Subject: Touch-screen table for galleries and schools

Hello,

We fit out museums, school libraries and showrooms in North America. We need a touch-screen table, a modern kind of light table on which several visitors at once look through slides by hand. They stand, sit or come in a wheelchair. We expect to buy 600 a year.

The picture should be 43-inch class, full HD and wholly visible, sloping 5 to 15 degrees toward the user. The table may be 1250 mm wide, 700 mm deep and 1050 mm high at the back. Our accessibility code asks for knee space 685 mm high and 760 mm wide. Two people carry it up steps, so please keep it to 42 kg.

Visitors lean on things. A force of 500 N anywhere on the top must do no harm, and a 200 N sideways shove at the top must neither bend the table nor tip it. It must stay upright when tilted 10 degrees any way. Old floors need 8 mm of adjustment at each corner.

It runs all day in quiet rooms at up to 30 °C, so it must be silent. Spilt drinks and wet cloths must not reach the screen. It should run on 100 to 240 V through a detachable cord that is kept tidy, and meet IEC 62368-1. Staff need a mains switch, two USB sockets and a wired network socket within reach without tools. We also want sound, and standby by remote control. Our technician must be able to change the computer on site with the stand left standing.

We are aiming at a works cost of $1,100 complete, with no more than $15,000 of tooling.

Regards,
Exhibits purchasing

# The design

**What a leaning visitor and a wheelchair ask for**

The 500 N can land in the middle of the glass, at its edge or over one foot. The 200 N shove acts at up to 0.914 m: 183 N·m. The knee space rules out anything under the middle. The mass limit is hard, because 6 mm glass (8.2 kg) and the LCD module (7.5 kg) already take 15.7 of the 42 kg.

| Choice | Alternative | At the brief's limits | Taken |
|---|---|---|---|
| Stand | Centre pedestal | Under 625 mm of knee width each side, even at 1250 mm overall; 760 needed | Frames at the ends |
| Frame | Rear legs only | 500 N × 0.59 m turns the top of an 850 mm leg by 0.015 rad; the front edge sinks 9 mm | Closed loops |
| Top | Two cross tubes under the screen | 3.7 kg more | The housing spans by itself |
| Touch load | Glass resting on the LCD | The module takes 500 N | Steel ledges |
| Mains parts | In the screen housing | The inlet and its leads need 39 mm; 22 mm is free behind the LCD | A box below |

**Two loops and a crossbar**

Each side frame is four mitred tubes, 50 x 30 x 1.5, with the 50 mm side in the frame's plane. If four legs share the shove, each takes 46 N·m on its weak axis: 46,000 / 2,361 mm³ = 19 MPa. A 2 mm wall would add 3.7 kg for nothing.

The frames stand 1032 mm apart, which gives 1092 mm over the tubes. A like tube joins their lower rear corners, out of the way of feet. Two M8 screws at each end, one above the other, keep it from turning. Sleeves welded through the frames stop the screws from crushing the tube.

The levelling feet stand 30 mm in from the front and rear faces, so the base is 555 mm deep. With 10 mm of stem above the rivet nut, each foot can be unscrewed that far with its nut still full of thread. Each floor rail has two 9 mm holes down through it, 100 mm in from the front and rear faces, for 8 mm screws into the floor.

**Keeping the load off the LCD**

The glass bends by about 0.016·F·b²/D, where b is the 544 mm between ledges and D the plate stiffness. At 500 N, 6 mm glass bends 1.8 mm. The picture lies 6 mm behind it. Glass of 4 mm would bend that whole 6 mm. Glass of 5 mm would hold at 500 N, but would reach the picture if an adult sat on it (1000 N). I keep 6 mm, though 5 mm would save 1.4 kg.

The glass lies on 1 mm solid rubber, on steel angles screwed to twenty welded studs. The studs are 10 mm long, and that length squeezes the sponge gasket from 4.5 to 3 mm, to seal out spills. The LCD hangs separately behind the ledges on six brackets.

**A tray that is also the beam**

The bezel is a 1.5 mm steel tray, 48.5 mm deep, between the top rails. Its window is 950 x 542 mm for a picture of 941 x 529. Three M8 screws in line at each end fix the slope at 10 degrees. They pull on a 4 mm nut bar that is welded to the end wall and both long walls.

Friction carries the weight. At 5 kN a screw and a coefficient of 0.15, one end holds 2.2 kN. Its load is about 640 N: the 500 N and half of a 29 kg housing.

**Mains in its own box, and no fan**

A steel box, 450 x 100 x 45, hangs under the right end. It holds the inlet with fuse and switch, the supply, the network socket and the board for the USB sockets. No mains leaves it. The cord runs from there into a duct on the right rear leg.

The supply is rated 120 W. The demand is about 76 W: LCD 42, computer 10, speakers 16, USB 8.

The computer's 10 W pass through a soft pad into an aluminium service lid of 0.094 m². At 8 W/m²K that is 13 K above the room. That leaves out the LCD's 42 W, which heats the same housing. Vents and the metal skin must lose it, and how warm the LCD and computer then get is still to be worked out.

**Making 600 a year on $15,000 of tooling**

A moulded or pressed housing a metre long would use up the tooling budget. So the table is stock tube and folded sheet, and the duct's extrusion die is the one forming tool I foresee.

| Pieces | Material | Process and what it asks |
|---|---|---|
| Frame tubes, sleeves, crossbar | Mild steel S235 | Saw, weld, drill the screw holes after welding, powder coat; one rectangular section for frames and crossbar |
| End plates | S235 | Laser cut with pilot holes, weld in, then drill and tap |
| Bezel, nut bars | S355MC; nut bars S235 | Laser cut; fold the bezel; weld, coat with threads masked; one bend radius |
| Ledges, LCD brackets, carrier | Galvanised steel DX51D | Laser cut; fold the ledges and carrier; no coating |
| Bottom cover | Aluminium 5052-H32 | Turret punch, fold, coat; vents in rows |
| Socket box | Steel DC01 | Laser cut, fold, coat; earth point masked |
| Service lid | Aluminium 5052-H32 | Laser cut, coat |
| Cable duct | PVC | Extrude, saw |
| Gaskets, spacers | Foam | Cut from 9 mm tape |
| Beds, glass buffers | EPDM rubber | Cut from tape and tube |
| Receiver window | Acrylic | Laser cut |
| Driver and port boards | FR4 | Etch, place, reflow |

The bezel is S355MC because it is the most highly stressed sheet, and S235 would have almost no margin at 500 N. The cover is aluminium because a steel one would take the table over 42 kg.

Bought: the glass with its touch sensor and controller, LCD module, single-board computer, supply, inlet, network socket, speakers, antenna, mains cord, thermal pad, grommet, feet and fasteners.

**Built face down**

1. Weld and coat the frames, crossbar and bezel.
2. Lay the bezel face down. Add gasket, buffers, glass, beds and ledges, then spacers, LCD and brackets.
3. Screw on the loaded carrier, and plug in the video, backlight and touch leads.
4. Fit the socket box to the cover, lay the cover's leads to the hatch, and close the cover.
5. Connect through the hatch, add the thermal pad and close the lid.
6. Bring up one frame, the crossbar and the other frame, and tighten ten screws.
7. Turn the table over, stick on the duct and press in the cord.
8. On site, level the table, then drill the floor through the floor rails and put in four screws, 120 mm long and of a kind that suits the floor. Tighten them only lightly, so as not to dent the tube.

**Against the brief**

| Target | Verdict |
|---|---|
| Size | Met: 1101 x 615 x 914 mm over the screw heads; 924 high with the feet run out |
| 42 kg | To be weighed before release: 41 kg by sum, but 5% more on some 22 kg of steel tube and sheet would use up the 1 kg left. With a steel bottom cover it would be 44: the 1 mm aluminium saves 0.57 m² × 1 mm × (7.85 − 2.68) = 2.9 kg |
| Picture, slope | Met: 43-inch class, 1920 x 1080, whole picture in the window; 10 degrees |
| Several users | Met: 10-point sensor |
| Knee space | Met: about 750 high, 890 wide beside the box |
| 500 N on the top | To be tested: estimated up to 234 MPa in an end wall's bend, against a yield of 355, but with a steel cover. To be redone for the aluminium one |
| 200 N shove, tipping | Met from either end: 41 kg × 9.81 × 0.51 m = 205 N·m against 183. Missed from the front and back until the floor rails are screwed to the floor |
| 200 N shove, bending | To be tested: estimated 180 MPa at a nut bar's end, with a steel cover. To be redone likewise |
| 10 degree tilt | Met: the centre of mass is 260 mm or more inside the feet and below 914 mm, so over 15 degrees |
| 8 mm levelling | Met: 10 mm |
| All day at 30 °C | Not shown: the temperatures inside have to be worked out, then tested |
| Silent | Met: no fan |
| Spills; IEC 62368-1 | To be tested; bottom vents are 3 mm |
| 100 to 240 V, detachable cord, switch | Met: supply rated 100 to 240 V; IEC C14 inlet with rocker, worked by hand about 440 mm in from the front edge; the duct keeps the cord tidy |
| USB, network, sound, remote | Met: one RJ45, about 105 mm in from the front edge, and two speakers. Not in the model yet: two USB, 27 mm in, and the infrared receiver; the box has their openings, but the port board is drawn bare and must be given them before release. The handset is a bought accessory |
| Computer changed on site | Met: eight lid screws, stand untouched |
| $1,100 and tooling | Not costed, which must be done before release; stock tube, folded sheet and catalogue units serve it |

Weak spots, of which I accept only the last:

- The bezel's margin at 500 N is known only for a steel cover: 355 / 234 MPa = 1.5. The cover braces the bezel, and aluminium is a third as stiff as steel, so both bending estimates must be redone. Even with a steel cover, an adult sitting at one end (1000 N) would yield the surface of the end wall's bend (234 MPa × 1160 N / 660 N = 411 MPa), so that bend must be stiffened, by welded gussets (a bezel of 2 mm sheet would add 1.2 kg, more than the 1 kg left), and a 1000 N test at one end must then show that nothing gives way.
- Standing free, the table lifts its front feet at a push from the front of about 129 N at the front edge (402 N × 0.26 m / 0.81 m), and its rear feet at 130 N from behind (402 N × 0.295 m / 0.914 m). Both floor rails must be screwed to the floor at front and rear, as a base 700 mm deep would still lift at 174 N (402 N × 0.35 m / 0.81 m). At 200 N the two screws that hold share 162 N at most ((183 N·m − 402 N × 0.26 m) / 0.485 m). That means drilling at each site, which the buyer has yet to allow. The model has the holes but not the screws, as these depend on the floor.
- The far ends of the video and backlight leads can't be reached through the hatch. Changing those leads means taking the cover down.

To the buyer: please tell us whether your floors may be drilled. I won't release the table until that is settled, the end walls' bends are stiffened, both bending estimates are redone for the aluminium cover and the 1000 N test is passed, since visitors could be hurt.

design.py (build123d, millimetres) builds the pieces and their assembly, and ends with product, the parts list, where each made piece names the folder of its shop programs. Its other words: bodies: what moves as one, the first standing still; joins: how the copies of a body hold; joints: a tree, each at 0 in the pose drawn; holds_by: the pair that keeps a setting, or hand, or load; stops: copies that meet at the end of a range; cables: drawn only; order: each copy with the way it comes from, and how far; show: about six seconds of the product at work; comes_out: pulls right out; carries: the load of its use; yearly: how many are made in a year; spec: the ratings, loads, sizes and flows of such a product. Part 1 of 2:

FILE: design.py
"""Touch screen table, 43 inch: a sloping screen housing screwed between two welded tube frames."""
from math import cos, radians, sin, tan

from build123d import *


# Stand
WIDTH, DEPTH, HEIGHT, SLOPE = 1092, 615, 914, 10
TUBE_W, TUBE_H, TUBE_R = 50, 30, 2
TUBE_WALL = 1.5
FLOOR_GAP, FOOT_D, FOOT_INSET = 12, 28, 30
ANCHOR_HOLE, ANCHOR_INSET = 9, 100  # for 8 mm screws down through the floor rails into the floor
RIVET_NUT_D, RIVET_NUT_HOLE, RIVET_NUT_FLANGE = 11, 11.2, 1.5  # the hole has room for the powder
SLEEVE_D, SLEEVE_WALL, SLEEVE_HOLE, WELD_CHAMFER = 12, 1.5, 12.2, 14
TOP_BOLT_PITCH, TOP_BOLT_DROP, BAR_BOLT_PITCH = 290, 17, 20
PLATE_T, PLATE_PLAY = 8, 0.4
DUCT_W, DUCT_H, DUCT_R, DUCT_SLIT, DUCT_INSET, DUCT_FOOT = 18, 12, 2.5, 5.5, 29, 65
DUCT_WALL, DUCT_L, DUCT_LIP, DUCT_FLARE = 1, 580, 3.5, 25  # the lips turn inward as a lead-in
CORD_D = 6.5
LEAN, SPAN = tan(radians(SLOPE)), WIDTH - 2 * TUBE_H
REAR, BAR_Z = -DEPTH / 2, FLOOR_GAP + TUBE_W / 2

# Housing, lying face down: x toward the rear, z inward from the face. Every bend's inner radius is one thickness.
BEZEL_W, BEZEL_DROP, WINDOW = 622, 1, (542, 950)
BEZEL_T, BEZEL_H, CORNER_GAP, RELIEF = 1.5, 48.5, 0.2, 4.5
RETURN_W, RETURN_NUT_IN, RETURN_NUT_PITCH = 16, 9, 230  # flanges along the front and rear walls, from their corners
TOOL_NOTCH_D = 20  # in the rear flange over each stud, for the welding chuck and the drivers
NUT_BAR_T, NUT_BAR_Z, WELD_NUT_HOLE = 4, (3.5, 45), 10.6
M3_HOLE, M4_HOLE, PCB_HOLE, PCB_T = 3.4, 4.5, 3.2, 1.6
M3_CLINCH, M4_CLINCH, POST_D, STANDOFF_L = 4.2, 5.4, 7.1, 6
NUT_H, THIN = 4.8, 0.8  # M4 flange nut; lock washer, ring terminal and stud flange

# The screen: the glass lies on steel ledges, and the LCD hangs behind them. Sizes across run outward from the panel's edge
PICTURE, LAP, GLASS_T, LCD_T = (529, 941), 10, 6, 11
STRIP_W, GASKET_T, GASKET_SQUEEZED, BED_T, SPACER_T, SPACER_SQUEEZED, FOAM_BUTT = 9, 4.5, 3, 1, 3, 2, 1
STUD_D, STUD_OUT, STUD_PITCH, STUD_COUNTS, BUFFER_D, BUFFER_L = 6, 5, 170, (6, 4), 9, 9
LEDGE_T, LEDGE_OUT, LEDGE_GAP, TAIL_SLOT = 2, 16, 0.5, 70
BRACKET_T, BRACKET_L, BRACKET_LIP, BRACKET_OUT = 2, 200, 15, 11
TCON_AT, TCON, BACKLIGHT_PLUGS = (-200, 0), (60, 180), [(-200, 140), (-200, 160)]
PANEL = (WINDOW[0] + 2 * LAP, WINDOW[1] + 2 * LAP)
SHORT_SIDE = PANEL[0] - 2 * STRIP_W
STUD_L, PILLAR_L = GASKET_SQUEEZED + GLASS_T + BED_T, SPACER_SQUEEZED + LCD_T
GLASS_Z, LEDGE_Z = BEZEL_T + GASKET_SQUEEZED, BEZEL_T + STUD_L
LEDGE_BACK = LEDGE_Z + LEDGE_T
LCD_BACK = LEDGE_BACK + PILLAR_L

# Carrier, a bridge from the front to the rear pillars, and the units on it: middle, outline and hole pattern
CARRIER_T, CARRIER, CARRIER_H, CARRIER_Z = 1.5, (586, 230), 14, LCD_BACK + BRACKET_T
TCON_WINDOW, CARRIER_EARTH = (80, 186), (220, 60)
POST_PITCH, POST_COUNT, POST_L = (130, 200), 4, BEZEL_H - CARRIER_Z
COMPUTER_AT, COMPUTER, COMPUTER_PATTERN = (50, 0), (102, 146), (95, 139)  # 3.5 inch single-board format
SPREADER_H, PAD = 10.5, (60, 80, 4)
DRIVER_AT, DRIVER, DRIVER_PATTERN = (-85, 0), (90, 80), (80, 70)
TOUCH_AT, TOUCH, TOUCH_PATTERN = (170, 0), (40, 90), (32, 82)
DRIVER_PLUGS = {"24 V": (29, -18), "computer": (-26, -24), "bar 1": (-39, 2), "bar 2": (-39, 22)}

# Bottom cover, from its outer face: x toward the front, z inward
COVER_T, COVER, COVER_FLANGE_L, COVER_FLANGE_H = 1, (616, 1019), 554, 20
COVER_Z, COVER_HOLE, KEYHOLE_D, KEYHOLE_SLIDE = BEZEL_H + COVER_T, 5.5, 9.5, 12
HATCH, LID, LID_T = (390, 180), (420, 224), 2
MESH_D, MESH_PITCH, MESH_ROWS = 3, 6, 6  # the largest bottom opening of a fire enclosure, IEC 62368-1
VENT_PATTERN, VENT_COUNT, GRILLE_COUNT = (500, 340), 16, 14
SPEAKERS_AT, SPEAKER_PITCH = [(200, -300), (200, 300)], 114
ANTENNA_AT, ANTENNA_D, ANTENNA_HOLE = (-235, -380), 6.35, 6.8  # SMA bush, 1/4-36

# Socket box under the cover's far end, from its outer face: it shuts in all that carries mains
BOX_AT, BOX_T, BOX, BOX_H, BOX_FLANGE, BOX_RELIEF, BOX_PITCH = (65, 440), 1, (450, 100), 45, 15, 3, (190, 116)
INLET_AT, INLET_CUTOUT, INLET_PITCH, INLET_FLANGE = (-190, 0), (28, 47), 40, 2.5  # IEC 60320 C14, fused and switched
SOCKET_Y, SOCKET_DEPTH, ROCKER_Y, ROCKER_SWING = 11, 16, -15, 20
SUPPLY_AT, SUPPLY, SUPPLY_PATTERN, BOX_EARTH = (-25, 0), (194, 55), (120, 33), (-148, 30)
GROMMET_AT, GROMMET_HOLE = (105, -15), 25
NETWORK_AT, NETWORK_CUTOUT, NETWORK_PITCH = (150, 25), (17, 15), 28  # RJ45
PORTS, PORTS_PATTERN, PORTS_LIFT, PORTS_PLUG, PORTS_AXIS = (40, 90), (12, 80), 10, (-14, 0), 3.7
PORTS_AT = ((BOX[0] - PORTS[0]) / 2 - BOX_T - 0.5, 0)
USB_Y, USB_OPENING = (-22, 2), (16, 9)  # USB type A, flush with the front wall
EYE_Y, EYE_D, EYE_WINDOW_D, EYE_WINDOW_T = 24, 10, 16, 1  # infrared receiver

ON_FLOOR = (Align.CENTER, Align.CENTER, Align.MIN)
HANGING = (Align.CENTER, Align.CENTER, Align.MAX)


def corners(pattern, at=(0, 0)):
    return [(at[0] + i * pattern[0] / 2, at[1] + j * pattern[1] / 2) for i in (-1, 1) for j in (-1, 1)]


def pair(at, dx, dy):
    return [(at[0] + i * dx / 2, at[1] + i * dy / 2) for i in (-1, 1)]


def row(x, pitch, count):
    return [(x, (k - (count - 1) / 2) * pitch) for k in range(count)]


def two_rows(at, pitch, count):
    return [(at[0] + x, at[1] + y) for side in (-1, 1) for y, x in row(side * pitch[1] / 2, pitch[0], count)]


def flat_point(place):
    return place.position.X, place.position.Y


HOUSING = Pos(0, 0, HEIGHT - DEPTH / 2 * LEAN - BEZEL_DROP) * Rot(0, 180 + SLOPE, 0)
RETURN_Z = BEZEL_H - BEZEL_T / 2
COVER_IN_HOUSING = Pos(-RETURN_Z * LEAN, 0, COVER_Z) * Rot(0, 180, 0)
WALL_BOLTS = [(i * TOP_BOLT_PITCH - TOP_BOLT_DROP * sin(radians(SLOPE)), TOP_BOLT_DROP * cos(radians(SLOPE))) for i in (-1, 0, 1)]
TOP_BOLTS = [(p.X, p.Z) for p in ((HOUSING * Pos(x, 0, z)).position for x, z in WALL_BOLTS)]
BAR_BOLTS = pair((REAR + TUBE_H / 2, BAR_Z), 0, BAR_BOLT_PITCH)
LONG_EDGES = [Rot(0, 0, a) * Pos(PANEL[0] / 2, 0) for a in (0, 180)]
SHORT_EDGES = [Rot(0, 0, a) * Pos(PANEL[1] / 2, 0) for a in (90, 270)]
LONG_STUDS, SHORT_STUDS, BRACKET_STUDS = (row(STUD_OUT, STUD_PITCH, count) for count in (*STUD_COUNTS, 2))
STUD_ROWS = [[flat_point(edge * Pos(*p)) for p in studs]
             for edges, studs in ((LONG_EDGES, LONG_STUDS), (SHORT_EDGES, SHORT_STUDS)) for edge in edges]
STUDS, BUFFERS = sum(STUD_ROWS, []), [studs[k] for studs in STUD_ROWS for k in (0, -1)]
LEDGE_SCREWS = [p for studs in STUD_ROWS[:2] for p in studs if abs(p[1]) > STUD_PITCH]
BRACKETS = LONG_EDGES + [edge * Pos(0, y) for edge in SHORT_EDGES for y in (-STUD_PITCH, STUD_PITCH)]
PILLARS = [flat_point(b * Pos(*p)) for b in BRACKETS for p in BRACKET_STUDS]
CARRIER_SCREWS, BRACKET_SCREWS = PILLARS[:4], PILLARS[4:]
POSTS = two_rows(COMPUTER_AT, POST_PITCH, POST_COUNT)
HATCH_AT = flat_point(COVER_IN_HOUSING.inverse() * Pos(*COMPUTER_AT))
EDGE_X = (BEZEL_W - BEZEL_T / cos(radians(SLOPE))) / 2 - RETURN_NUT_IN
EDGE_SCREWS = [p for side in (-1, 1) for p in row(side * EDGE_X, RETURN_NUT_PITCH, 5)]
KEYHOLES = [p for p in EDGE_SCREWS if abs(p[1]) == RETURN_NUT_PITCH]
RETURN_NUTS = [flat_point(COVER_IN_HOUSING * Pos(*p)) for p in EDGE_SCREWS]
UNIT_SCREWS = corners(COMPUTER_PATTERN, COMPUTER_AT) + corners(DRIVER_PATTERN, DRIVER_AT) + corners(TOUCH_PATTERN, TOUCH_AT)
SPEAKER_SCREWS = [p for at in SPEAKERS_AT for p in pair(at, 0, SPEAKER_PITCH)]
BOX_SCREWS = two_rows(BOX_AT, BOX_PITCH, 3)
GROMMET = (BOX_AT[0] + GROMMET_AT[0], BOX_AT[1] + GROMMET_AT[1])
SUPPLY_SCREWS, PORTS_SCREWS = corners(SUPPLY_PATTERN, SUPPLY_AT), corners(PORTS_PATTERN, PORTS_AT)
INLET_SCREWS, NETWORK_SCREWS = pair(INLET_AT, INLET_PITCH, 0), pair(NETWORK_AT, NETWORK_PITCH, 0)
PORTS_Z = PORTS_LIFT + PCB_T + PORTS_AXIS

# A side frame's tubes: the outer corner that each starts from, its outer length and its two mitres
# The weld beads in the inner corners, and the weld that fills the sleeves' chamfers, are not drawn
FRONT_HEIGHT = HEIGHT - DEPTH * LEAN
TUBES = {
    "Floor rail": (Pos(REAR, FLOOR_GAP), DEPTH, 45, 45),
    "Front leg": (Pos(-REAR, FLOOR_GAP) * Rot(0, 0, 90), FRONT_HEIGHT - FLOOR_GAP, 45, 45 - SLOPE / 2),
    "Top rail": (Pos(-REAR, FRONT_HEIGHT) * Rot(0, 0, 180 - SLOPE), DEPTH / cos(radians(SLOPE)), 45 - SLOPE / 2, 45 + SLOPE / 2),
    "Rear leg": (Pos(REAR, HEIGHT) * Rot(0, 0, 270), HEIGHT - FLOOR_GAP, 45 + SLOPE / 2, 45),
}
FEET_ALONG = (FOOT_INSET, DEPTH - FOOT_INSET)


def tube_holes(name):
    """The sleeve holes that lie in this tube or on one of its mitres."""
    points = [flat_point(TUBES[name][0].inverse() * Pos(*p)) for p in TOP_BOLTS + BAR_BOLTS]
    _, length, start, end = TUBES[name]
    inside = lambda x, y, mitre: x * cos(radians(mitre)) - y * sin(radians(mitre)) > -WELD_CHAMFER / 2
    return [(x, y) for x, y in points if y < TUBE_W and inside(x, y, start) and inside(length - x, y, end)]


def tube_section():
    with BuildSketch() as section:
        RectangleRounded(TUBE_W, TUBE_H, TUBE_R)
        RectangleRounded(TUBE_W - 2 * TUBE_WALL, TUBE_H - 2 * TUBE_WALL, TUBE_R - TUBE_WALL, mode=Mode.SUBTRACT)
    return section.sketch


def mitred_tube(name):
    _, length, start, end = TUBES[name]
    with BuildPart() as tube:
        with BuildSketch(Plane.YZ), Locations((TUBE_W / 2, 0)):
            add(tube_section())
        extrude(amount=length)
        with BuildSketch():
            Polygon((0, 0), (length, 0), (length - TUBE_W * tan(radians(end)), TUBE_W), (TUBE_W * tan(radians(start)), TUBE_W), align=None)
        extrude(amount=TUBE_H, both=True, mode=Mode.INTERSECT)
        with Locations(*tube_holes(name)), Locations(Pos(0, 0, TUBE_H / 2), Pos(0, 0, -TUBE_H / 2) * Rot(180, 0, 0)):
            CounterSinkHole(SLEEVE_HOLE / 2, WELD_CHAMFER / 2, TUBE_H / 2, counter_sink_angle=90)
    return tube.part


def make_floor_rail():
    with BuildPart() as rail:
        add(mitred_tube("Floor rail"))
        with Locations(Plane.XZ), Locations(*[(x, 0) for x in FEET_ALONG]):
            Hole(RIVET_NUT_HOLE / 2, 2 * TUBE_WALL)
        with Locations(Plane.XZ), Locations(*[(x, 0) for x in (ANCHOR_INSET, DEPTH - ANCHOR_INSET)]):
            Hole(ANCHOR_HOLE / 2)
    return rail.part


def make_front_leg():
    return mitred_tube("Front leg")


def make_top_rail():
    return mitred_tube("Top rail")


def make_rear_leg():
    return mitred_tube("Rear leg")


def make_sleeve():  # keeps a frame screw from crushing the tube
    with BuildPart() as sleeve:
        Cylinder(SLEEVE_D / 2, TUBE_H)
        Hole(SLEEVE_D / 2 - SLEEVE_WALL)
    return sleeve.part


def make_crossbar():
    with BuildPart() as bar:
        with BuildSketch(Plane.YZ):
            add(tube_section())
        extrude(amount=SPAN / 2, both=True)
    return bar.part


def make_end_plate():
    with BuildPart() as plate:
        with BuildSketch():
            RectangleRounded(TUBE_H - 2 * TUBE_WALL - PLATE_PLAY, TUBE_W - 2 * TUBE_WALL - PLATE_PLAY, 1)
        extrude(amount=PLATE_T)
        with GridLocations(0, BAR_BOLT_PITCH, 1, 2):
            Hole(8 / 2)
    return plate.part


def make_cable_duct():  # the cord is pressed in between the lips
    side, back, throat = (DUCT_W - DUCT_WALL) / 2, (DUCT_H - DUCT_WALL) / 2, (DUCT_SLIT + DUCT_WALL) / 2
    half = [(side, back), (side, -back), (throat + DUCT_LIP * tan(radians(DUCT_FLARE)), -back), (throat, DUCT_LIP - back)]
    with BuildPart() as duct:
        with BuildSketch():
            with BuildLine():
                FilletPolyline(*[(-x, y) for x, y in reversed(half)], *half, radius=DUCT_R - DUCT_WALL / 2)
            trace(line_width=DUCT_WALL)
        extrude(amount=DUCT_L)
    return duct.part


def folded(points, t):
    """Section of a sheet that is bent along this middle line."""
    with BuildSketch() as section:
        with BuildLine():
            FilletPolyline(*points, radius=1.5 * t)
        trace(line_width=t)
    return section.sketch


def channel(width, height, t):
    half = (width - t) / 2
    return folded([(-half, height), (-half, t / 2), (half, t / 2), (half, height)], t)


def bezel_section():
    """The face, the plumb front and rear walls, and their return flanges."""
    half = (BEZEL_W - BEZEL_T / cos(radians(SLOPE))) / 2
    wall = lambda side: [(side * (half - inset) - z * LEAN, z) for inset, z in ((0, BEZEL_T / 2), (0, RETURN_Z), (RETURN_W, RETURN_Z))]
    return folded(wall(-1)[::-1] + wall(1), BEZEL_T)


# Where the bezel's flat face ends: at its 80 and at its 100 degree bend
FACE_FRONT, FACE_REAR = (side * (BEZEL_W / 2 - 2 * BEZEL_T * tan(radians(45 + side * SLOPE / 2))) for side in (-1, 1))
FACE_CORNERS = [(x, side * (SPAN / 2 - 2 * BEZEL_T)) for x in (FACE_FRONT, FACE_REAR) for side in (-1, 1)]


def end_outline(width, low, high):
    """An outline between two plumb edges."""
    return [(side * width / 2 - z * LEAN, z) for side, z in ((-1, low), (1, low), (1, high), (-1, high))]


END_WALL = end_outline(BEZEL_W, RELIEF, BEZEL_H)


def make_bezel():  # the corner seams and reliefs are welded shut on to the nut bars, and ground; their beads are not drawn
    with BuildPart() as bezel:
        with BuildSketch(Plane.XZ):
            add(bezel_section())
        extrude(amount=SPAN / 2 - 2 * BEZEL_T, both=True)
        with BuildSketch(Plane.XZ):
            add(bezel_section())
            Rectangle(2 * BEZEL_W, 2 * RELIEF, mode=Mode.SUBTRACT)
        extrude(amount=SPAN / 2 - BEZEL_T - CORNER_GAP, both=True)
        with BuildSketch(Plane.YZ.offset(FACE_FRONT)):
            add(channel(SPAN, RELIEF, BEZEL_T))
        extrude(amount=FACE_REAR - FACE_FRONT)
        with BuildSketch(Plane.XZ.offset(-SPAN / 2), Plane.XZ.offset(SPAN / 2 - BEZEL_T)):
            Polygon(*END_WALL, align=None)
            with Locations(*WALL_BOLTS):
                Circle(WELD_NUT_HOLE / 2, mode=Mode.SUBTRACT)
        extrude(amount=BEZEL_T)
        with BuildSketch():
            Rectangle(*WINDOW)
            with Locations(*FACE_CORNERS):  # round ends of the corner reliefs
                Circle(BEZEL_T / 2)
        extrude(amount=RELIEF, mode=Mode.SUBTRACT)
        with Locations(*[(*p, BEZEL_H) for p in RETURN_NUTS]):
            Hole(M4_CLINCH / 2, BEZEL_T)
        with Locations(*[(*p, BEZEL_H) for p in STUD_ROWS[0]]):
            Hole(TOOL_NOTCH_D / 2, BEZEL_T)
    return bezel.part


def make_nut_bar():  # backs an end wall and ties it to both long walls
    with BuildPart() as bar:
        with BuildSketch():
            Polygon(*end_outline(BEZEL_W - 2 * (BEZEL_T / cos(radians(SLOPE)) + CORNER_GAP), *NUT_BAR_Z), align=None)
            with Locations(*WALL_BOLTS):
                Circle(WELD_NUT_HOLE / 2, mode=Mode.SUBTRACT)
        extrude(amount=NUT_BAR_T)
    return bar.part


LONG_LEDGE, SHORT_LEDGE = (PANEL[1], LONG_STUDS, TAIL_SLOT), (SHORT_SIDE - 2 * LEDGE_GAP, SHORT_STUDS, 0)


def ledge_openings(studs, slot):
    with BuildSketch() as openings:
        with Locations(*studs):
            Circle(M4_HOLE / 2)
        if slot:  # for the touch sensor's tails
            with Locations((STUD_OUT, 0)):
                SlotOverall(slot, M4_HOLE, rotation=90)
    return openings.sketch


def ledge(length, studs, slot):  # screwed down hard on the studs, with its heel on the bezel
    heel = LEDGE_OUT - LEDGE_T / 2
    with BuildPart() as part:
        with BuildSketch(Plane.XZ):
            add(folded([(-STRIP_W, LEDGE_T / 2), (heel, LEDGE_T / 2), (heel, -STUD_L)], LEDGE_T))
        extrude(amount=length / 2, both=True)
        extrude(ledge_openings(studs, slot), LEDGE_T, mode=Mode.SUBTRACT)
    return part.part


def make_long_ledge():
    return ledge(*LONG_LEDGE)


def make_short_ledge():
    return ledge(*SHORT_LEDGE)


def make_lcd_bracket():
    with BuildPart() as bracket:
        with BuildSketch():
            with Locations(((BRACKET_OUT - BRACKET_LIP) / 2, 0)):
                RectangleRounded(BRACKET_OUT + BRACKET_LIP, BRACKET_L, 2)
            with Locations(*BRACKET_STUDS):
                Circle(M4_HOLE / 2, mode=Mode.SUBTRACT)
        extrude(amount=BRACKET_T)
    return bracket.part


def carrier_openings():
    with BuildSketch() as openings:
        for d, points in {M4_HOLE: CARRIER_SCREWS, M3_CLINCH: UNIT_SCREWS, POST_D: POSTS, 4: [CARRIER_EARTH]}.items():
            with Locations(*points):
                Circle(d / 2)
        with Locations(TCON_AT):
            RectangleRounded(*TCON_WINDOW, 5)
    return openings.sketch


def make_carrier():
    with BuildPart() as carrier:
        with BuildSketch(Plane.YZ):
            add(channel(CARRIER[1], CARRIER_H, CARRIER_T))
        extrude(amount=CARRIER[0] / 2, both=True)
        extrude(carrier_openings(), CARRIER_T, mode=Mode.SUBTRACT)
    return carrier.part


COVER_HOLES = {COVER_HOLE: [p for p in EDGE_SCREWS if p not in KEYHOLES] + two_rows(HATCH_AT, POST_PITCH, POST_COUNT),
               KEYHOLE_D: [(x + KEYHOLE_SLIDE, y) for x, y in KEYHOLES if x < 0], M4_CLINCH: BOX_SCREWS, M3_CLINCH: SPEAKER_SCREWS,
               ANTENNA_HOLE: [ANTENNA_AT], GROMMET_HOLE: [GROMMET]}
KEY_SLOTS = [(x + KEYHOLE_SLIDE / 2, y) for x, y in KEYHOLES]  # it hangs on four slackened screws until it is pushed uphill
MESHES = {VENT_COUNT: corners(VENT_PATTERN), GRILLE_COUNT: SPEAKERS_AT}

def make_bottom_cover():  # ties the bezel's long walls together
    with BuildPart() as cover:
        Box(COVER[0], COVER[1] - 4 * COVER_T, COVER_T, align=ON_FLOOR)
        with BuildSketch(Plane.YZ):
            add(channel(COVER[1], COVER_FLANGE_H, COVER_T))
        extrude(amount=COVER_FLANGE_L / 2, both=True)
        with BuildSketch():
            for d, points in COVER_HOLES.items():
                with Locations(*points):
                    Circle(d / 2)
            with Locations(*KEY_SLOTS):
                SlotCenterToCenter(KEYHOLE_SLIDE, COVER_HOLE)
            with Locations(HATCH_AT):
                Rectangle(*HATCH)
            for count, middles in MESHES.items():
                with Locations(*middles), GridLocations(MESH_PITCH, MESH_PITCH, MESH_ROWS, count):
                    Circle(MESH_D / 2)
        extrude(amount=COVER_T, mode=Mode.SUBTRACT)
    return cover.part


def make_service_lid():  # opens on the boards and all their plugs, and is the computer's heat sink
    with BuildPart() as lid:
        with BuildSketch():
            RectangleRounded(*LID, 6)
            with GridLocations(*POST_PITCH, POST_COUNT, 2):
                Circle(M4_HOLE / 2, mode=Mode.SUBTRACT)
        extrude(amount=LID_T)
    return lid.part


def floor_openings():
    holes = {M3_CLINCH: INLET_SCREWS + PORTS_SCREWS, M3_HOLE: NETWORK_SCREWS + SUPPLY_SCREWS, 4: [BOX_EARTH],
             BOX_T: corners([size - 4 * BOX_T for size in BOX])}  # the last are the round ends of the corner reliefs
    with BuildSketch() as openings:
        for at, cutout in ((INLET_AT, INLET_CUTOUT), (NETWORK_AT, NETWORK_CUTOUT)):
            with Locations(at):
                RectangleRounded(*cutout, 0.5)
        for d, points in holes.items():
            with Locations(*points):
                Circle(d / 2)
    return openings.sketch

def port_openings():
    """In the socket box's front wall, by height and y."""
    with BuildSketch() as openings:
        with Locations(*[(PORTS_Z, y) for y in USB_Y]):
            RectangleRounded(*USB_OPENING, 1, rotation=90)
        with Locations((PORTS_Z, EYE_Y)):
            Circle(EYE_D / 2)
    return openings.sketch


def make_socket_box():  # its front wall stands back under the table, clear of spills and of the user
    wall, brim = (BOX[1] - BOX_T) / 2, BOX_H - BOX_T / 2
    half = [(wall, BOX_T / 2), (wall, brim), (wall + BOX_FLANGE, brim)]
    hat = folded([(-y, z) for y, z in reversed(half)] + half, BOX_T)
    with BuildPart() as box:
        with BuildSketch(Plane.YZ):
            add(hat)
        extrude(amount=BOX[0] / 2 - 2 * BOX_T, both=True)
        with BuildSketch(Plane.YZ):
            add(hat)
            Rectangle(2 * BOX[1], 2 * BOX_RELIEF, mode=Mode.SUBTRACT)
        extrude(amount=BOX[0] / 2 - BOX_T - CORNER_GAP, both=True)
        with BuildSketch(Plane.XZ):
            add(channel(BOX[0], BOX_RELIEF, BOX_T))
        extrude(amount=BOX[1] / 2 - 2 * BOX_T, both=True)
        with Locations(*[(*p, BOX_RELIEF) for p in pair((0, 0), BOX[0] - BOX_T, 0)]):
            Box(BOX_T, BOX[1], BOX_H - CORNER_GAP - BOX_RELIEF, align=ON_FLOOR)
        extrude(floor_openings(), BOX_RELIEF, mode=Mode.SUBTRACT)
        with BuildSketch(Plane((BOX[0] / 2, 0, 0), x_dir=(0, 0, 1), z_dir=(-1, 0, 0))):
            add(port_openings())
        extrude(amount=BOX_T, mode=Mode.SUBTRACT)
        with GridLocations(*BOX_PITCH, 3, 2):
            Hole(M4_HOLE / 2)
    return box.part


def make_eye_window():  # dark acrylic that passes infrared
    return bush(0, (EYE_WINDOW_D, 0, EYE_WINDOW_T))


def strip(length, thickness):  # cut from tape that is adhesive on one face; drawn unsqueezed
    with BuildPart() as part:
        Box(STRIP_W, length, thickness, align=(Align.MAX, Align.CENTER, Align.MIN))
    return part.part


def make_long_gasket():  # closed-cell EPDM sponge; the short strips butt hard on the long ones, and are glued to them
    return strip(PANEL[1], GASKET_T)


def make_short_gasket():
    return strip(SHORT_SIDE + FOAM_BUTT, GASKET_T)


def make_long_bed():  # solid rubber, 70 Shore A, between the glass and its ledge
    return strip(PANEL[1], BED_T)


def make_short_bed():
    return strip(SHORT_SIDE, BED_T)


def make_long_spacer():  # very soft polyurethane foam, a dust seal between the ledge and the LCD
    return strip(PANEL[1], SPACER_T)


def make_short_spacer():
    return strip(SHORT_SIDE + FOAM_BUTT, SPACER_T)


def make_glass_buffer():  # on the corner studs: guides the glass in and keeps its edge off steel
    return bush(STUD_D, (BUFFER_D, 0, BUFFER_L))


def bare_board(size, pattern):
    with BuildPart() as board:
        with BuildSketch():
            Rectangle(*size)
            with Locations(*corners(pattern)):
                Circle(PCB_HOLE / 2, mode=Mode.SUBTRACT)
        extrude(amount=PCB_T)
    return board.part


def make_driver_board():
    return bare_board(DRIVER, DRIVER_PATTERN)


def make_port_board():
    return bare_board(PORTS, PORTS_PATTERN)


# Bought units
def make_touch_glass():
    with BuildPart() as glass:
        Box(*PANEL, GLASS_T, align=ON_FLOOR)
    return glass.part


def make_lcd_module():
    with BuildPart() as lcd:
        Box(*PANEL, LCD_T, align=ON_FLOOR)
        Box(*PICTURE, 1, align=ON_FLOOR, mode=Mode.SUBTRACT)
        with Locations((0, 0, LCD_T)):  # timing board cover and backlight sockets
            with Locations(TCON_AT):
                Box(*TCON, 6, align=ON_FLOOR)
            with Locations(*BACKLIGHT_PLUGS):
                Box(8, 10, 6, align=ON_FLOOR)
    return lcd.part


def make_power_supply():
    with BuildPart() as supply:
        Box(SUPPLY[0] - 24, SUPPLY[1], 20, align=ON_FLOOR)
        Box(SUPPLY[0], 36, 14, align=ON_FLOOR)  # shrouded terminals at both ends
        with Locations(*corners(SUPPLY_PATTERN)):
            Cylinder(3 / 2, 7, align=ON_FLOOR, mode=Mode.SUBTRACT)
    return supply.part


def make_computer():
    with BuildPart() as computer:
        add(bare_board(COMPUTER, COMPUTER_PATTERN))
        with Locations((0, 0, PCB_T)):
            Box(40, 40, SPREADER_H, align=ON_FLOOR)  # aluminium heat spreader
            with Locations((0, 0, SPREADER_H)):
                Box(70, 100, 4, align=HANGING)
            with GridLocations(90, 0, 2, 1):  # headers
                Box(8, 110, 7, align=ON_FLOOR)
            with GridLocations(0, 134, 1, 2):
                Box(70, 8, 7, align=ON_FLOOR)
    return computer.part


def make_thermal_pad():  # drawn unsqueezed
    with BuildPart() as pad:
        Box(*PAD, align=ON_FLOOR)
    return pad.part


def make_touch_controller():
    with BuildPart() as controller:
        add(bare_board(TOUCH, TOUCH_PATTERN))
        with Locations((0, 0, PCB_T)):
            Box(12, 12, 1.5, align=ON_FLOOR)
            with GridLocations(30, 0, 2, 1):
                Box(6, 66, 3, align=ON_FLOOR)
    return controller.part


def make_speaker():
    with BuildPart() as speaker:
        Box(45, 100, 16, align=ON_FLOOR)
        with BuildSketch():
            SlotOverall(86, 34, rotation=90)
        extrude(amount=3, mode=Mode.SUBTRACT)
        with BuildSketch(Plane.XY.offset(STANDOFF_L - COVER_T)):
            SlotCenterToCenter(SPEAKER_PITCH, 10, rotation=90)
            with GridLocations(0, SPEAKER_PITCH, 1, 2):
                Circle(M3_HOLE / 2, mode=Mode.SUBTRACT)
        extrude(amount=PCB_T)
    return speaker.part


def coupler_face(play):
    """The keyed outline of an IEC 60320 C13 and C14 coupler."""
    with BuildSketch() as face:
        Rectangle(23 + play, 15.5 + play)
        chamfer(face.vertices().group_by(Axis.Y)[-1], 4)
        with Locations((-7, -2), (7, -2), (0, 2)):
            Rectangle(2, 4, mode=Mode.SUBTRACT)
    return face.sketch


def make_mains_inlet():
    with BuildPart() as inlet:
        Box(INLET_CUTOUT[0] - 0.6, INLET_CUTOUT[1] - 0.6, 22, align=ON_FLOOR)
        with Locations((-5, -18), (5, -18), (0, 14)):  # terminal tabs, for fully insulated receptacles
            Box(0.8, 4.8, 30, align=ON_FLOOR)
        Box(INLET_PITCH + 8, INLET_CUTOUT[1] + 11, INLET_FLANGE, align=HANGING)
        with GridLocations(INLET_PITCH, 0, 2, 1):
            Hole(M3_HOLE / 2)
        with BuildSketch(Plane.XY.offset(-INLET_FLANGE)), Locations((0, SOCKET_Y)):
            add(coupler_face(1))
        extrude(amount=SOCKET_DEPTH, mode=Mode.SUBTRACT)
        with Locations((0, ROCKER_Y, 0)):
            Cylinder(8, 10.4, rotation=(90, 0, 0), mode=Mode.SUBTRACT)
    return inlet.part


def make_rocker():
    with BuildPart() as rocker:
        Cylinder(7.9, 10, rotation=(90, 0, 0))
        with BuildSketch(Plane.XZ):
            Polygon((-9, -6.5), (0, -5), (9, -6.5), (9, -10), (-9, -10), align=None)
        extrude(amount=5, both=True, mode=Mode.SUBTRACT)
    return rocker.part


def make_cord_connector():
    with BuildPart() as connector:
        extrude(coupler_face(0), SOCKET_DEPTH)
        Box(28, 19, 28, align=HANGING)
        with Locations((0, 0, -28)):
            Cone(4.5, 7, 16, align=HANGING)
    return connector.part


def make_wall_plug():  # NEMA 5-15P
    with BuildPart() as plug:
        Box(28, 26, 22, align=(Align.MAX, Align.CENTER, Align.CENTER))
        fillet(plug.edges().filter_by(Axis.X), 5)
        with Locations(Plane.YZ):
            Cone(7, 4.5, 16, align=ON_FLOOR)
        with Locations((-36, -6.35, -4), (-36, 6.35, -4)):
            Box(16, 1.5, 6.3)
        with Locations((-37.5, 0, 7)):
            Cylinder(2.4, 19, rotation=(0, 90, 0))
    return plug.part


def make_network_socket():  # RJ45
    with BuildPart() as socket:
        Box(NETWORK_PITCH + 8, 20, 7, align=ON_FLOOR)
        Box(20, 20, 32, align=ON_FLOOR)
        Box(11.9, 7, 15, align=ON_FLOOR, mode=Mode.SUBTRACT)
        with Locations((0, 5, 0)):
            Box(6.2, 4, 15, align=ON_FLOOR, mode=Mode.SUBTRACT)
        with GridLocations(NETWORK_PITCH, 0, 2, 1):
            Hole(3 / 2)
    return socket.part


def make_antenna():
    with BuildPart() as antenna:
        Cylinder(ANTENNA_D / 2, 9, align=ON_FLOOR)
        Cylinder(5.5, 20, align=HANGING)
        with Locations(Plane((0, 0, -14), z_dir=(0, 1, 0))):
            Cone(4.5, 3.5, 90, align=ON_FLOOR)
    return antenna.part


def make_foot():  # its plastic pad is drawn as part of the steel
    with BuildPart() as foot:
        Cylinder(FOOT_D / 2, 7, align=ON_FLOOR)
        fillet(foot.edges().sort_by(Axis.Z)[-1], 4)
        fillet(foot.edges().sort_by(Axis.Z)[0], 1.5)
        with BuildSketch():
            RegularPolygon(12 / 2, 6, major_radius=False)
        extrude(amount=FLOOR_GAP - RIVET_NUT_FLANGE)
        Cylinder(8 / 2, 36, align=ON_FLOOR)
    return foot.part


# Fasteners
# The knurls, teeth and clinching heads are not drawn
def bush(bore, *steps):
    """A round part with a bore; each step is a diameter with its lower and upper z."""
    with BuildPart() as part:
        for d, low, high in steps:
            with Locations((0, 0, low)):
                Cylinder(d / 2, high - low, align=ON_FLOOR)
        if bore:
            Hole(bore / 2)
    return part.part


def nut(d, flats, height, *steps):
    with BuildPart() as part:
        with BuildSketch():
            RegularPolygon(flats / 2, 6, major_radius=False)
        extrude(amount=height)
        if steps:
            add(bush(0, *steps))
        Hole(d / 2)
    return part.part


def round_head(d, length, head, rim, top, height):
    with BuildPart() as screw:
        with BuildSketch(Plane.XZ):
            with BuildLine():
                Polyline((top / 2, height), (0, height), (0, -length), (d / 2, -length), (d / 2, 0), (head / 2, 0), (head / 2, rim))
                RadiusArc((head / 2, rim), (top / 2, height), -head / 2)
            make_face()
        revolve(axis=Axis.Z)
    return screw.part


def make_frame_screw():
    with BuildPart() as screw:
        add(round_head(8, 45, 14, 0.7, 6.4, 4.4))
        with BuildSketch(Plane.XY.offset(4.4)):
            RegularPolygon(5 / 2, 6, major_radius=False)
        extrude(amount=-3, mode=Mode.SUBTRACT)
    return screw.part


def pan_screw(d, length, head, height):
    with BuildPart() as screw:
        add(round_head(d, length, head, 0.4 * height, 0.6 * head, height))
        with Locations((0, 0, height)):
            for angle in (0, 90):
                Box(d, d / 5, height, rotation=(0, 0, angle), mode=Mode.SUBTRACT)
    return screw.part


def make_cover_screw(length=6):
    return pan_screw(4, length, 8, 3.1)


def make_unit_screw():
    return pan_screw(3, 6, 5.6, 2.4)


def make_rivet_nut():  # drawn as set, without the bulge behind the wall
    return bush(8, (15, -RIVET_NUT_FLANGE, 0), (RIVET_NUT_D, 0, 14))


def make_weld_nut():
    return nut(8, 14, 6.5, (10.5, -1, 0))


def make_earth_nut():
    return nut(4, 7, NUT_H, (10, 0, THIN))


def make_antenna_nut():
    return nut(ANTENNA_D, 8, 2)


def make_clinch_nut():
    return bush(3, (M3_CLINCH, -0.9, 0), (6.3, 0, 1.5))


def make_return_nut():
    return bush(4, (M4_CLINCH, -0.9, 0), (7.9, 0, 2))


def make_weld_stud():  # its length sets the gasket's squeeze
    with BuildPart() as stud:
        add(bush(0, (7.5, 0, THIN), (STUD_D, 0, STUD_L)))
        with Locations((0, 0, STUD_L)):
            Hole(4 / 2, 7)
    return stud.part


def make_pillar():  # clamps a ledge, guides the LCD in and carries its bracket
    with BuildPart() as pillar:
        with BuildSketch():
            RegularPolygon(7 / 2, 6, major_radius=False)
        extrude(amount=PILLAR_L)
        Cylinder(4 / 2, 8, align=HANGING)
        with Locations((0, 0, PILLAR_L)):
            Hole(4 / 2, 8)
    return pillar.part


def make_grommet():
    return bush(20, (30, -2, 0), (GROMMET_HOLE, 0, COVER_T), (30, COVER_T, COVER_T + 2))


def make_earth_stud():
    return bush(0, (4, 0, 16))


def make_earth_washer():
    return bush(4.3, (8, 0, THIN))


def make_cover_post():
    return bush(4, (POST_D, 0, POST_L))


def make_standoff():
    return bush(3, (M3_CLINCH, 0, STANDOFF_L))


def make_port_standoff():
    return bush(3, (M3_CLINCH, 0, PORTS_LIFT))


def make_earth_terminal():
    with BuildPart() as ring:
        add(bush(4.3, (8, 0, THIN)))
        with Locations((7, 0, 0)):
            Box(8, 3, THIN, align=ON_FLOOR)
        with Locations((11, 0, 1.8)):
            Cylinder(1.8, 7, rotation=(0, 90, 0))
    return ring.part


# Places and wiring
UNDERSIDE = HOUSING * COVER_IN_HOUSING
SOCKETS = UNDERSIDE * Pos(*BOX_AT, -BOX_H)
SIDES = [Location(Plane.XZ.offset(side * (WIDTH - TUBE_H) / 2)) for side in (1, -1)]
FEET = [(REAR + x, side * (WIDTH - TUBE_H) / 2) for side in (-1, 1) for x in FEET_ALONG]
BOARD_Z = CARRIER_Z + STANDOFF_L + PCB_T
DUCT_AT = (REAR + DUCT_INSET, SPAN / 2 - DUCT_H / 2)
CONNECTOR = SOCKETS * Pos(*INLET_AT) * Pos(0, SOCKET_Y, -INLET_FLANGE)
PLUG_AT = (-760, 500, 11)
EARTHS = [SOCKETS * Pos(*BOX_EARTH, BOX_T), HOUSING * Pos(*CARRIER_EARTH, CARRIER_Z + CARRIER_T)]
RINGS = [EARTHS[k] * Pos(0, 0, z) * Rot(0, 0, angle)  # one lead each: the inlet's, the supply's, and both ends of the housing's
         for k, z, angle in ((0, THIN, 180), (0, 2 * THIN + NUT_H, 270), (0, 3 * THIN + NUT_H, 20), (1, THIN, 90))]


def on(frame, points, z):
    return [frame * Pos(*p, z) for p in points]


def along(edges, z):
    return [HOUSING * edge * Pos(0, 0, z) for edge in edges]


def spot(frame, at, x, y, z):
    return (frame * Pos(at[0] + x, at[1] + y, z)).position


def inside(x, y, z):
    return spot(HOUSING, (0, 0), x, y, z)


def lead(d, colour, *points):
    """A cable that runs smoothly through these points."""
    points = [Vector(p) for p in points]
    runs = [(b - a).normalized() for a, b in zip(points, points[1:])]
    ways = [(a + b).normalized() for a, b in zip(runs[:1] + runs, runs + runs[-1:])]
    return {"d": d, "finish": f"{colour} plastic", "through": [["table", list(p), list(w)] for p, w in zip(points, ways)]}

def harness():  # every lead from the cover and the socket box ends under the service lid
    box = lambda x, y, z: spot(SOCKETS, (0, 0), x, y, z)
    supply = lambda x, y, z=9: spot(SOCKETS, SUPPLY_AT, x, y, z)
    computer = lambda x, y, z=7: spot(HOUSING, COMPUTER_AT, x, y, BOARD_Z + z)
    touch = lambda x, y, z=3: spot(HOUSING, TOUCH_AT, x, y, BOARD_Z + z)
    driver = lambda plug, x, y, z=0: spot(HOUSING * Pos(*DRIVER_AT), DRIVER_PLUGS[plug], x, y, BOARD_Z + z)
    ports = lambda x, z: spot(SOCKETS * Pos(*PORTS_AT), PORTS_PLUG, x, 0, PORTS_LIFT + PCB_T + z)
    inlet = lambda x, y, z=30: spot(SOCKETS, INLET_AT, x, y, z)
    network = lambda x, z: spot(SOCKETS, NETWORK_AT, x, 0, z)
    barrel = lambda k, x=14.5, z=1.8: (RINGS[k] * Pos(x, 0, z)).position
    grommet = lambda x, y: [spot(UNDERSIDE, GROMMET, x, y, z) for z in (-5, 6)]
    flange = lambda x, side=1: inside(x, side * CARRIER[1] / 2, (CARRIER_Z + CARRIER_H + BEZEL_H) / 2)
    (x, y), top, floor, end = DUCT_AT, DUCT_FOOT + DUCT_L, CORD_D / 2 + 0.6, SUPPLY[0] / 2
    cables = [
        lead(CORD_D, "black", (CONNECTOR * Pos(0, 0, -44)).position, (CONNECTOR * Pos(0, 0, -56)).position, (x + 100, y - 45, top + 58),
             (x + 25, y - 12, top + 52), (x, y + 1, top + 18), (x, y + 1, top - 10), (x, y + 1, DUCT_FOOT + 60), (x, y + 1, DUCT_FOOT + 30),
             (x + 3, y + 1, DUCT_FOOT + 2), (x + 13, y, 32), (x + 6, y - 3, 9), (x - 10, y - 3, floor), (x - 40, y + 5, floor), (-390, 560, floor),
             (-475, 592, floor), (-545, 606, floor), (-640, 546, floor), (PLUG_AT[0] + 45, PLUG_AT[1], 9), (PLUG_AT[0] + 16, *PLUG_AT[1:])),
        lead(2.5, "brown", inlet(-5, -18), inlet(-3, -23, 39), inlet(30, -22, 30), supply(-end - 14, -11), supply(-end, -10)),
        lead(2.5, "blue", inlet(5, -18), inlet(8, -16, 39), inlet(32, -6, 30), supply(-end - 14, 0), supply(-end, 0)),
        lead(2.5, "green", inlet(0, 14), inlet(0, 20, 39), inlet(3, 31, 26), barrel(0, 30, 7), barrel(0)),
        lead(2.5, "green", barrel(1), barrel(1, 19), supply(-end - 14, 10), supply(-end, 10)),
        lead(2.5, "green", barrel(2), barrel(2, 30), box(40, 38, 12), box(92, 10, 24), *grommet(-2, 6), inside(-120, 425, 36), inside(150, 240, 38),
             inside(215, 135, 43), flange(CARRIER_EARTH[0]), barrel(3, 36, 9), barrel(3, 22, 2), barrel(3)),
        lead(5, "black", computer(-45, -45), computer(-52, -52, 9), inside(-35, -78, 35), inside(-155, -78, 35),
             spot(HOUSING, TCON_AT, TCON[0] / 2, -75, LCD_BACK + 3)),
        lead(4, "black", driver("computer", 0, -2, 3), driver("computer", 0, -24, 4), inside(-70, -64, 43), inside(-25, -86, 44),
             computer(-25, -82, 9), computer(-20, -67)),
        lead(3.5, "black", touch(-15, 0), touch(-22, 0, 8), touch(-45, 8, 9), computer(53, 0, 10), computer(45, 0)),
        lead(4, "grey", ports(0, 0), ports(-2, 12), box(150, -12, 30), *grommet(4, -3), inside(-150, 395, 38), inside(0, 220, 39), flange(25),
             computer(-22, 78, 8.5), computer(-20, 67)),
        lead(4, "blue", network(0, 32), network(-6, 39), box(122, 5, 33), *grommet(3, 3), inside(-140, 410, 42), inside(50, 230, 42), flange(70),
             computer(20, 78, 8.5), computer(20, 67)),
        lead(1.4, "grey", computer(20, -67), computer(22, -78, 10), flange(80, -1), inside(100, -300, 40), inside(170, -400, 38),
             spot(UNDERSIDE, ANTENNA_AT, 6, -3, 15), spot(UNDERSIDE, ANTENNA_AT, 0, 0, 9))]
    for s, colour in ((1, "red"), (-1, "black")):
        cables.append(lead(2.2, colour, supply(end, -5 * s), supply(end + 14, -5 * s, 12), *grommet(-5, -2 + 2 * s), inside(-150, 380 + 2 * s, 33),
                           inside(-70 + 2 * s, 220, 36), flange(-35 + 2 * s), driver("24 V", 38 - 2 * s, 25, 5), driver("24 V", 22, 2 * s, 4),
                           driver("24 V", 2, 2 * s, 3)))
        for k, plug in enumerate(BACKLIGHT_PLUGS, 1):
            cables.append(lead(1.6, colour, driver(f"bar {k}", 0, s), driver(f"bar {k}", -3, s, 9), driver(f"bar {k}", -13, 3 + s, 9),
                               inside(-175 + 6 * k + s, 70, 44), flange(-185 + 6 * k + s), spot(HOUSING, plug, 4, s, LCD_BACK + 3)))
        for side, at in zip((-1, 1), SPEAKERS_AT):
            cables.append(lead(1.6, colour, computer(-32 + s, 67 * side), computer(-36 + s, 78 * side, 11), flange(s, side),
                               inside(-90 + s, 250 * side, 44), spot(UNDERSIDE, at, -22.5, 2 * s, 10)))
        edge, tail = PANEL[0] / 2, TOUCH_AT[1] + 18 * s  # the sensor's two flat tails are drawn round
        cables.append(lead(1, "orange", inside(edge, tail, GLASS_Z + 5), inside(edge + STUD_OUT, tail, LEDGE_Z), inside(edge + 7, tail, 17),
                           inside(edge + 15, tail, CARRIER_Z), inside(edge + 4, tail, 37), inside(205, tail, 39), touch(18, 18 * s, 2)))
    return cables


if __name__ == "__main__":
    frame_screw, m3_screw, m4_nut = make_frame_screw(), make_unit_screw(), make_return_nut()
    m4x6, m4x8, m4x10 = (make_cover_screw(length) for length in (6, 8, 10))
    weld_stud, pillar, post, standoff = make_weld_stud(), make_pillar(), make_cover_post(), make_standoff()
    outward = [Pos(0, side * WIDTH / 2, 0) * Rot(-90 * side, 0, 0) for side in (-1, 1)]
    bar_y, flip = SPAN / 2 - BEZEL_T - NUT_BAR_T, Rot(180, 0, 0)
    assembly = Compound(children=[
        *[side * TUBES["Floor rail"][0] * make_floor_rail() for side in SIDES],  # Floor rail
        *[side * TUBES["Front leg"][0] * make_front_leg() for side in SIDES],  # Front leg
        *[side * TUBES["Top rail"][0] * make_top_rail() for side in SIDES],  # Top rail
        *[side * TUBES["Rear leg"][0] * make_rear_leg() for side in SIDES],  # Rear leg
        *[side * Pos(*p) * make_sleeve() for side in SIDES for p in TOP_BOLTS + BAR_BOLTS],  # Sleeve
        Pos(REAR + TUBE_H / 2, 0, BAR_Z) * Rot(0, 0, 90) * Rot(90, 0, 0) * make_crossbar(),  # Crossbar-1
        *[Pos(REAR + TUBE_H / 2, s * SPAN / 2, BAR_Z) * Rot(90 * s, 0, 0) * make_end_plate() for s in (-1, 1)],  # End plate
        *[Pos(*p, FLOOR_GAP) * make_rivet_nut() for p in FEET],  # Rivet nut
        *[Pos(*p) * make_foot() for p in FEET],  # Foot
        *[Pos(x, 0, z) * out * frame_screw for out in outward for x, z in TOP_BOLTS + BAR_BOLTS],  # Frame screw
        Pos(*DUCT_AT, DUCT_FOOT) * make_cable_duct(),  # Cable duct-1

        HOUSING * make_bezel(),  # Bezel-1
        *[HOUSING * Pos(0, y) * Rot(90, 0, 0) * make_nut_bar() for y in (-bar_y, bar_y + NUT_BAR_T)],  # Nut bar
        *[HOUSING * Pos(x, s * bar_y, z) * Rot(90 * s, 0, 0) * make_weld_nut() for s in (-1, 1) for x, z in WALL_BOLTS],  # Weld nut
        *[p * weld_stud for p in on(HOUSING, STUDS, BEZEL_T)],  # Weld stud
        *[p * flip * m4_nut for p in on(HOUSING, RETURN_NUTS, BEZEL_H - BEZEL_T)],  # Return nut
        *[p * make_long_gasket() for p in along(LONG_EDGES, BEZEL_T)],  # Long gasket
        *[p * make_short_gasket() for p in along(SHORT_EDGES, BEZEL_T)],  # Short gasket
        *[p * make_glass_buffer() for p in on(HOUSING, BUFFERS, BEZEL_T + THIN)],  # Glass buffer
        HOUSING * Pos(0, 0, GLASS_Z) * make_touch_glass(),  # Touch glass-1
        *[p * make_long_bed() for p in along(LONG_EDGES, GLASS_Z + GLASS_T)],  # Long bed
        *[p * make_short_bed() for p in along(SHORT_EDGES, GLASS_Z + GLASS_T)],  # Short bed
        *[p * make_long_ledge() for p in along(LONG_EDGES, LEDGE_Z)],  # Long ledge
        *[p * make_short_ledge() for p in along(SHORT_EDGES, LEDGE_Z)],  # Short ledge
        *[p * m4x8 for p in on(HOUSING, LEDGE_SCREWS, LEDGE_BACK)],  # Ledge screw
        *[p * pillar for p in on(HOUSING, PILLARS, LEDGE_BACK)],  # Pillar
        *[p * make_long_spacer() for p in along(LONG_EDGES, LEDGE_BACK)],  # Long spacer
        *[p * make_short_spacer() for p in along(SHORT_EDGES, LEDGE_BACK)],  # Short spacer
        HOUSING * Pos(0, 0, LCD_BACK - LCD_T) * make_lcd_module(),  # LCD module-1
        *[p * make_lcd_bracket() for p in along(BRACKETS, LCD_BACK)],  # LCD bracket
        *[p * m4x8 for p in on(HOUSING, BRACKET_SCREWS, CARRIER_Z)],  # Bracket screw
        HOUSING * Pos(0, 0, CARRIER_Z) * make_carrier(),  # Carrier-1
        *[p * post for p in on(HOUSING, POSTS, CARRIER_Z)],  # Cover post
        *[p * m4x10 for p in on(HOUSING, CARRIER_SCREWS, CARRIER_Z + CARRIER_T)],  # Carrier screw
        *[p * standoff for p in on(HOUSING, UNIT_SCREWS, CARRIER_Z) + on(UNDERSIDE, SPEAKER_SCREWS, 0)],  # Standoff
        HOUSING * Pos(*COMPUTER_AT, BOARD_Z - PCB_T) * make_computer(),  # Computer-1
        HOUSING * Pos(*COMPUTER_AT, BOARD_Z + SPREADER_H) * make_thermal_pad(),  # Thermal pad-1
        HOUSING * Pos(*DRIVER_AT, BOARD_Z - PCB_T) * make_driver_board(),  # Driver board-1
        HOUSING * Pos(*TOUCH_AT, BOARD_Z - PCB_T) * make_touch_controller(),  # Touch controller-1
        *[p * m3_screw for p in on(HOUSING, UNIT_SCREWS, BOARD_Z) + on(UNDERSIDE, SPEAKER_SCREWS, STANDOFF_L + PCB_T)],  # Unit screw
        UNDERSIDE * make_bottom_cover(),  # Bottom cover-1
        *[p * m4_nut for p in on(UNDERSIDE, BOX_SCREWS, COVER_T)],  # Box nut
        UNDERSIDE * Pos(*GROMMET) * make_grommet(),  # Grommet-1
        *[p * make_speaker() for p in on(UNDERSIDE, SPEAKERS_AT, COVER_T)],  # Speaker
        UNDERSIDE * Pos(*ANTENNA_AT) * make_antenna(),  # Antenna-1
        UNDERSIDE * Pos(*ANTENNA_AT, COVER_T) * make_antenna_nut(),  # Antenna nut-1
        *[p * m4x6 for p in on(HOUSING, RETURN_NUTS, COVER_Z)],  # Cover screw
        HOUSING * Pos(*COMPUTER_AT, COVER_Z) * make_service_lid(),  # Service lid-1
        *[p * m4x8 for p in on(HOUSING, POSTS, COVER_Z + LID_T)],  # Lid screw
        SOCKETS * make_socket_box(),  # Socket box-1
        *[p * flip * m4x6 for p in on(UNDERSIDE, BOX_SCREWS, -BOX_T)],  # Box screw
        SOCKETS * Pos(*SUPPLY_AT, BOX_T) * make_power_supply(),  # Power supply-1
        *[p * flip * m3_screw for p in on(SOCKETS, SUPPLY_SCREWS, 0)],  # Supply screw
        *[p * make_port_standoff() for p in on(SOCKETS, PORTS_SCREWS, 0)],  # Port standoff
        SOCKETS * Pos(*PORTS_AT, PORTS_LIFT) * make_port_board(),  # Port board-1
        *[p * m3_screw for p in on(SOCKETS, PORTS_SCREWS, PORTS_LIFT + PCB_T)],  # Unit screw
        SOCKETS * Pos(BOX[0] / 2, EYE_Y, PORTS_Z) * Rot(0, 90, 0) * make_eye_window(),  # Eye window-1
        *[p * make_clinch_nut() for p in on(SOCKETS, INLET_SCREWS, BOX_T)],  # Clinch nut
        SOCKETS * Pos(*INLET_AT) * make_mains_inlet(),  # Mains inlet-1
        SOCKETS * Pos(*INLET_AT) * Pos(0, ROCKER_Y) * Rot(0, -ROCKER_SWING / 2, 0) * make_rocker(),  # Rocker-1
        SOCKETS * Pos(*NETWORK_AT, BOX_T) * make_network_socket(),  # Network socket-1
        *[p * flip * m3_screw for p in on(SOCKETS, INLET_SCREWS, -INLET_FLANGE) + on(SOCKETS, NETWORK_SCREWS, 0)],  # Socket screw
        *[p * Pos(0, 0, -t) * make_earth_stud() for p, t in zip(EARTHS, (BOX_T, CARRIER_T))],  # Earth stud
        *[p * make_earth_washer() for p in EARTHS],  # Earth washer
        *[p * make_earth_terminal() for p in RINGS],  # Earth terminal
        *[RINGS[k] * Pos(0, 0, THIN) * make_earth_nut() for k in (0, 2, 3)],  # Earth nut
        CONNECTOR * make_cord_connector(),  # Cord connector-1
        Pos(*PLUG_AT) * make_wall_plug(),  # Wall plug-1
    ])


def copies(name, first, last=None):
    return [f"{name}-{k}" for k in range(first, (last or first) + 1)]


def put(names, way=None, travel=60):
    return {"put": names, "from": list(way), "travel": travel} if way else {"put": names}


def steer(names, *moves):
    """Straight moves from the place outward, each as a distance to the rear and one away from the face."""
    return {"put": names, "path": [list(inside(x, 0, z) - inside(0, 0, 0)) for x, z in moves]}


def thread(male, d, pitch, start, end, at=(0, 0)):
    return {"male": male, "d": d, "pitch": pitch, "from": [*at, start], "to": [*at, end]}


def made(name, material, finish, **more):
    return {name: {"folder": name.lower().replace(" ", "_"), "material": material, "finish": finish, **more}}


def side_frame(k):
    return {"group": f"frame {k}", "steps": [
        put(copies("Floor rail", k)), put(copies("Rear leg", k), (0, 0, 1)), put(copies("Front leg", k), (0, 0, 1)),
        put(copies("Top rail", k), (0, 0, 1)), put(copies("Sleeve", 5 * k - 4, 5 * k), (0, -1, 0)),
        put(copies("Rivet nut", 2 * k - 1, 2 * k), (0, 0, -1)), put(copies("Foot", 2 * k - 1, 2 * k), (0, 0, -1))]}


def nut_bar(k, side):
    """It is laid in askew and swung under the return flanges, about its rear end."""
    swing = {"at": list(inside(BEZEL_W / 2 - 2, side * (SPAN / 2 - 8), 0)), "axis": list(BACK), "angle": 25 * side}
    return [{"group": f"bar {k}", "steps": [put(copies("Nut bar", k)), put(copies("Weld nut", 3 * k - 2, 3 * k), (0, -side, 0))]},
            {**steer([f"@bar {k}"], (-28, 0), (0, 60)), "turn": swing}]


def stack(way, *names):
    return [put([name], way) for name in names]


def strips(name):
    return [put(copies(f"{length} {name}", 1, 2), BACK) for length in ("Long", "Short")]


BLACK, INLET = "#303036 paint", "IEC C14 inlet with 3.15 A slow fuse and rocker switch, 250 V"
FACE = (sin(radians(SLOPE)), 0, cos(radians(SLOPE)))
BACK, LEFT, RIGHT = tuple(-v for v in FACE), (0, -1, 0), (0, 1, 0)
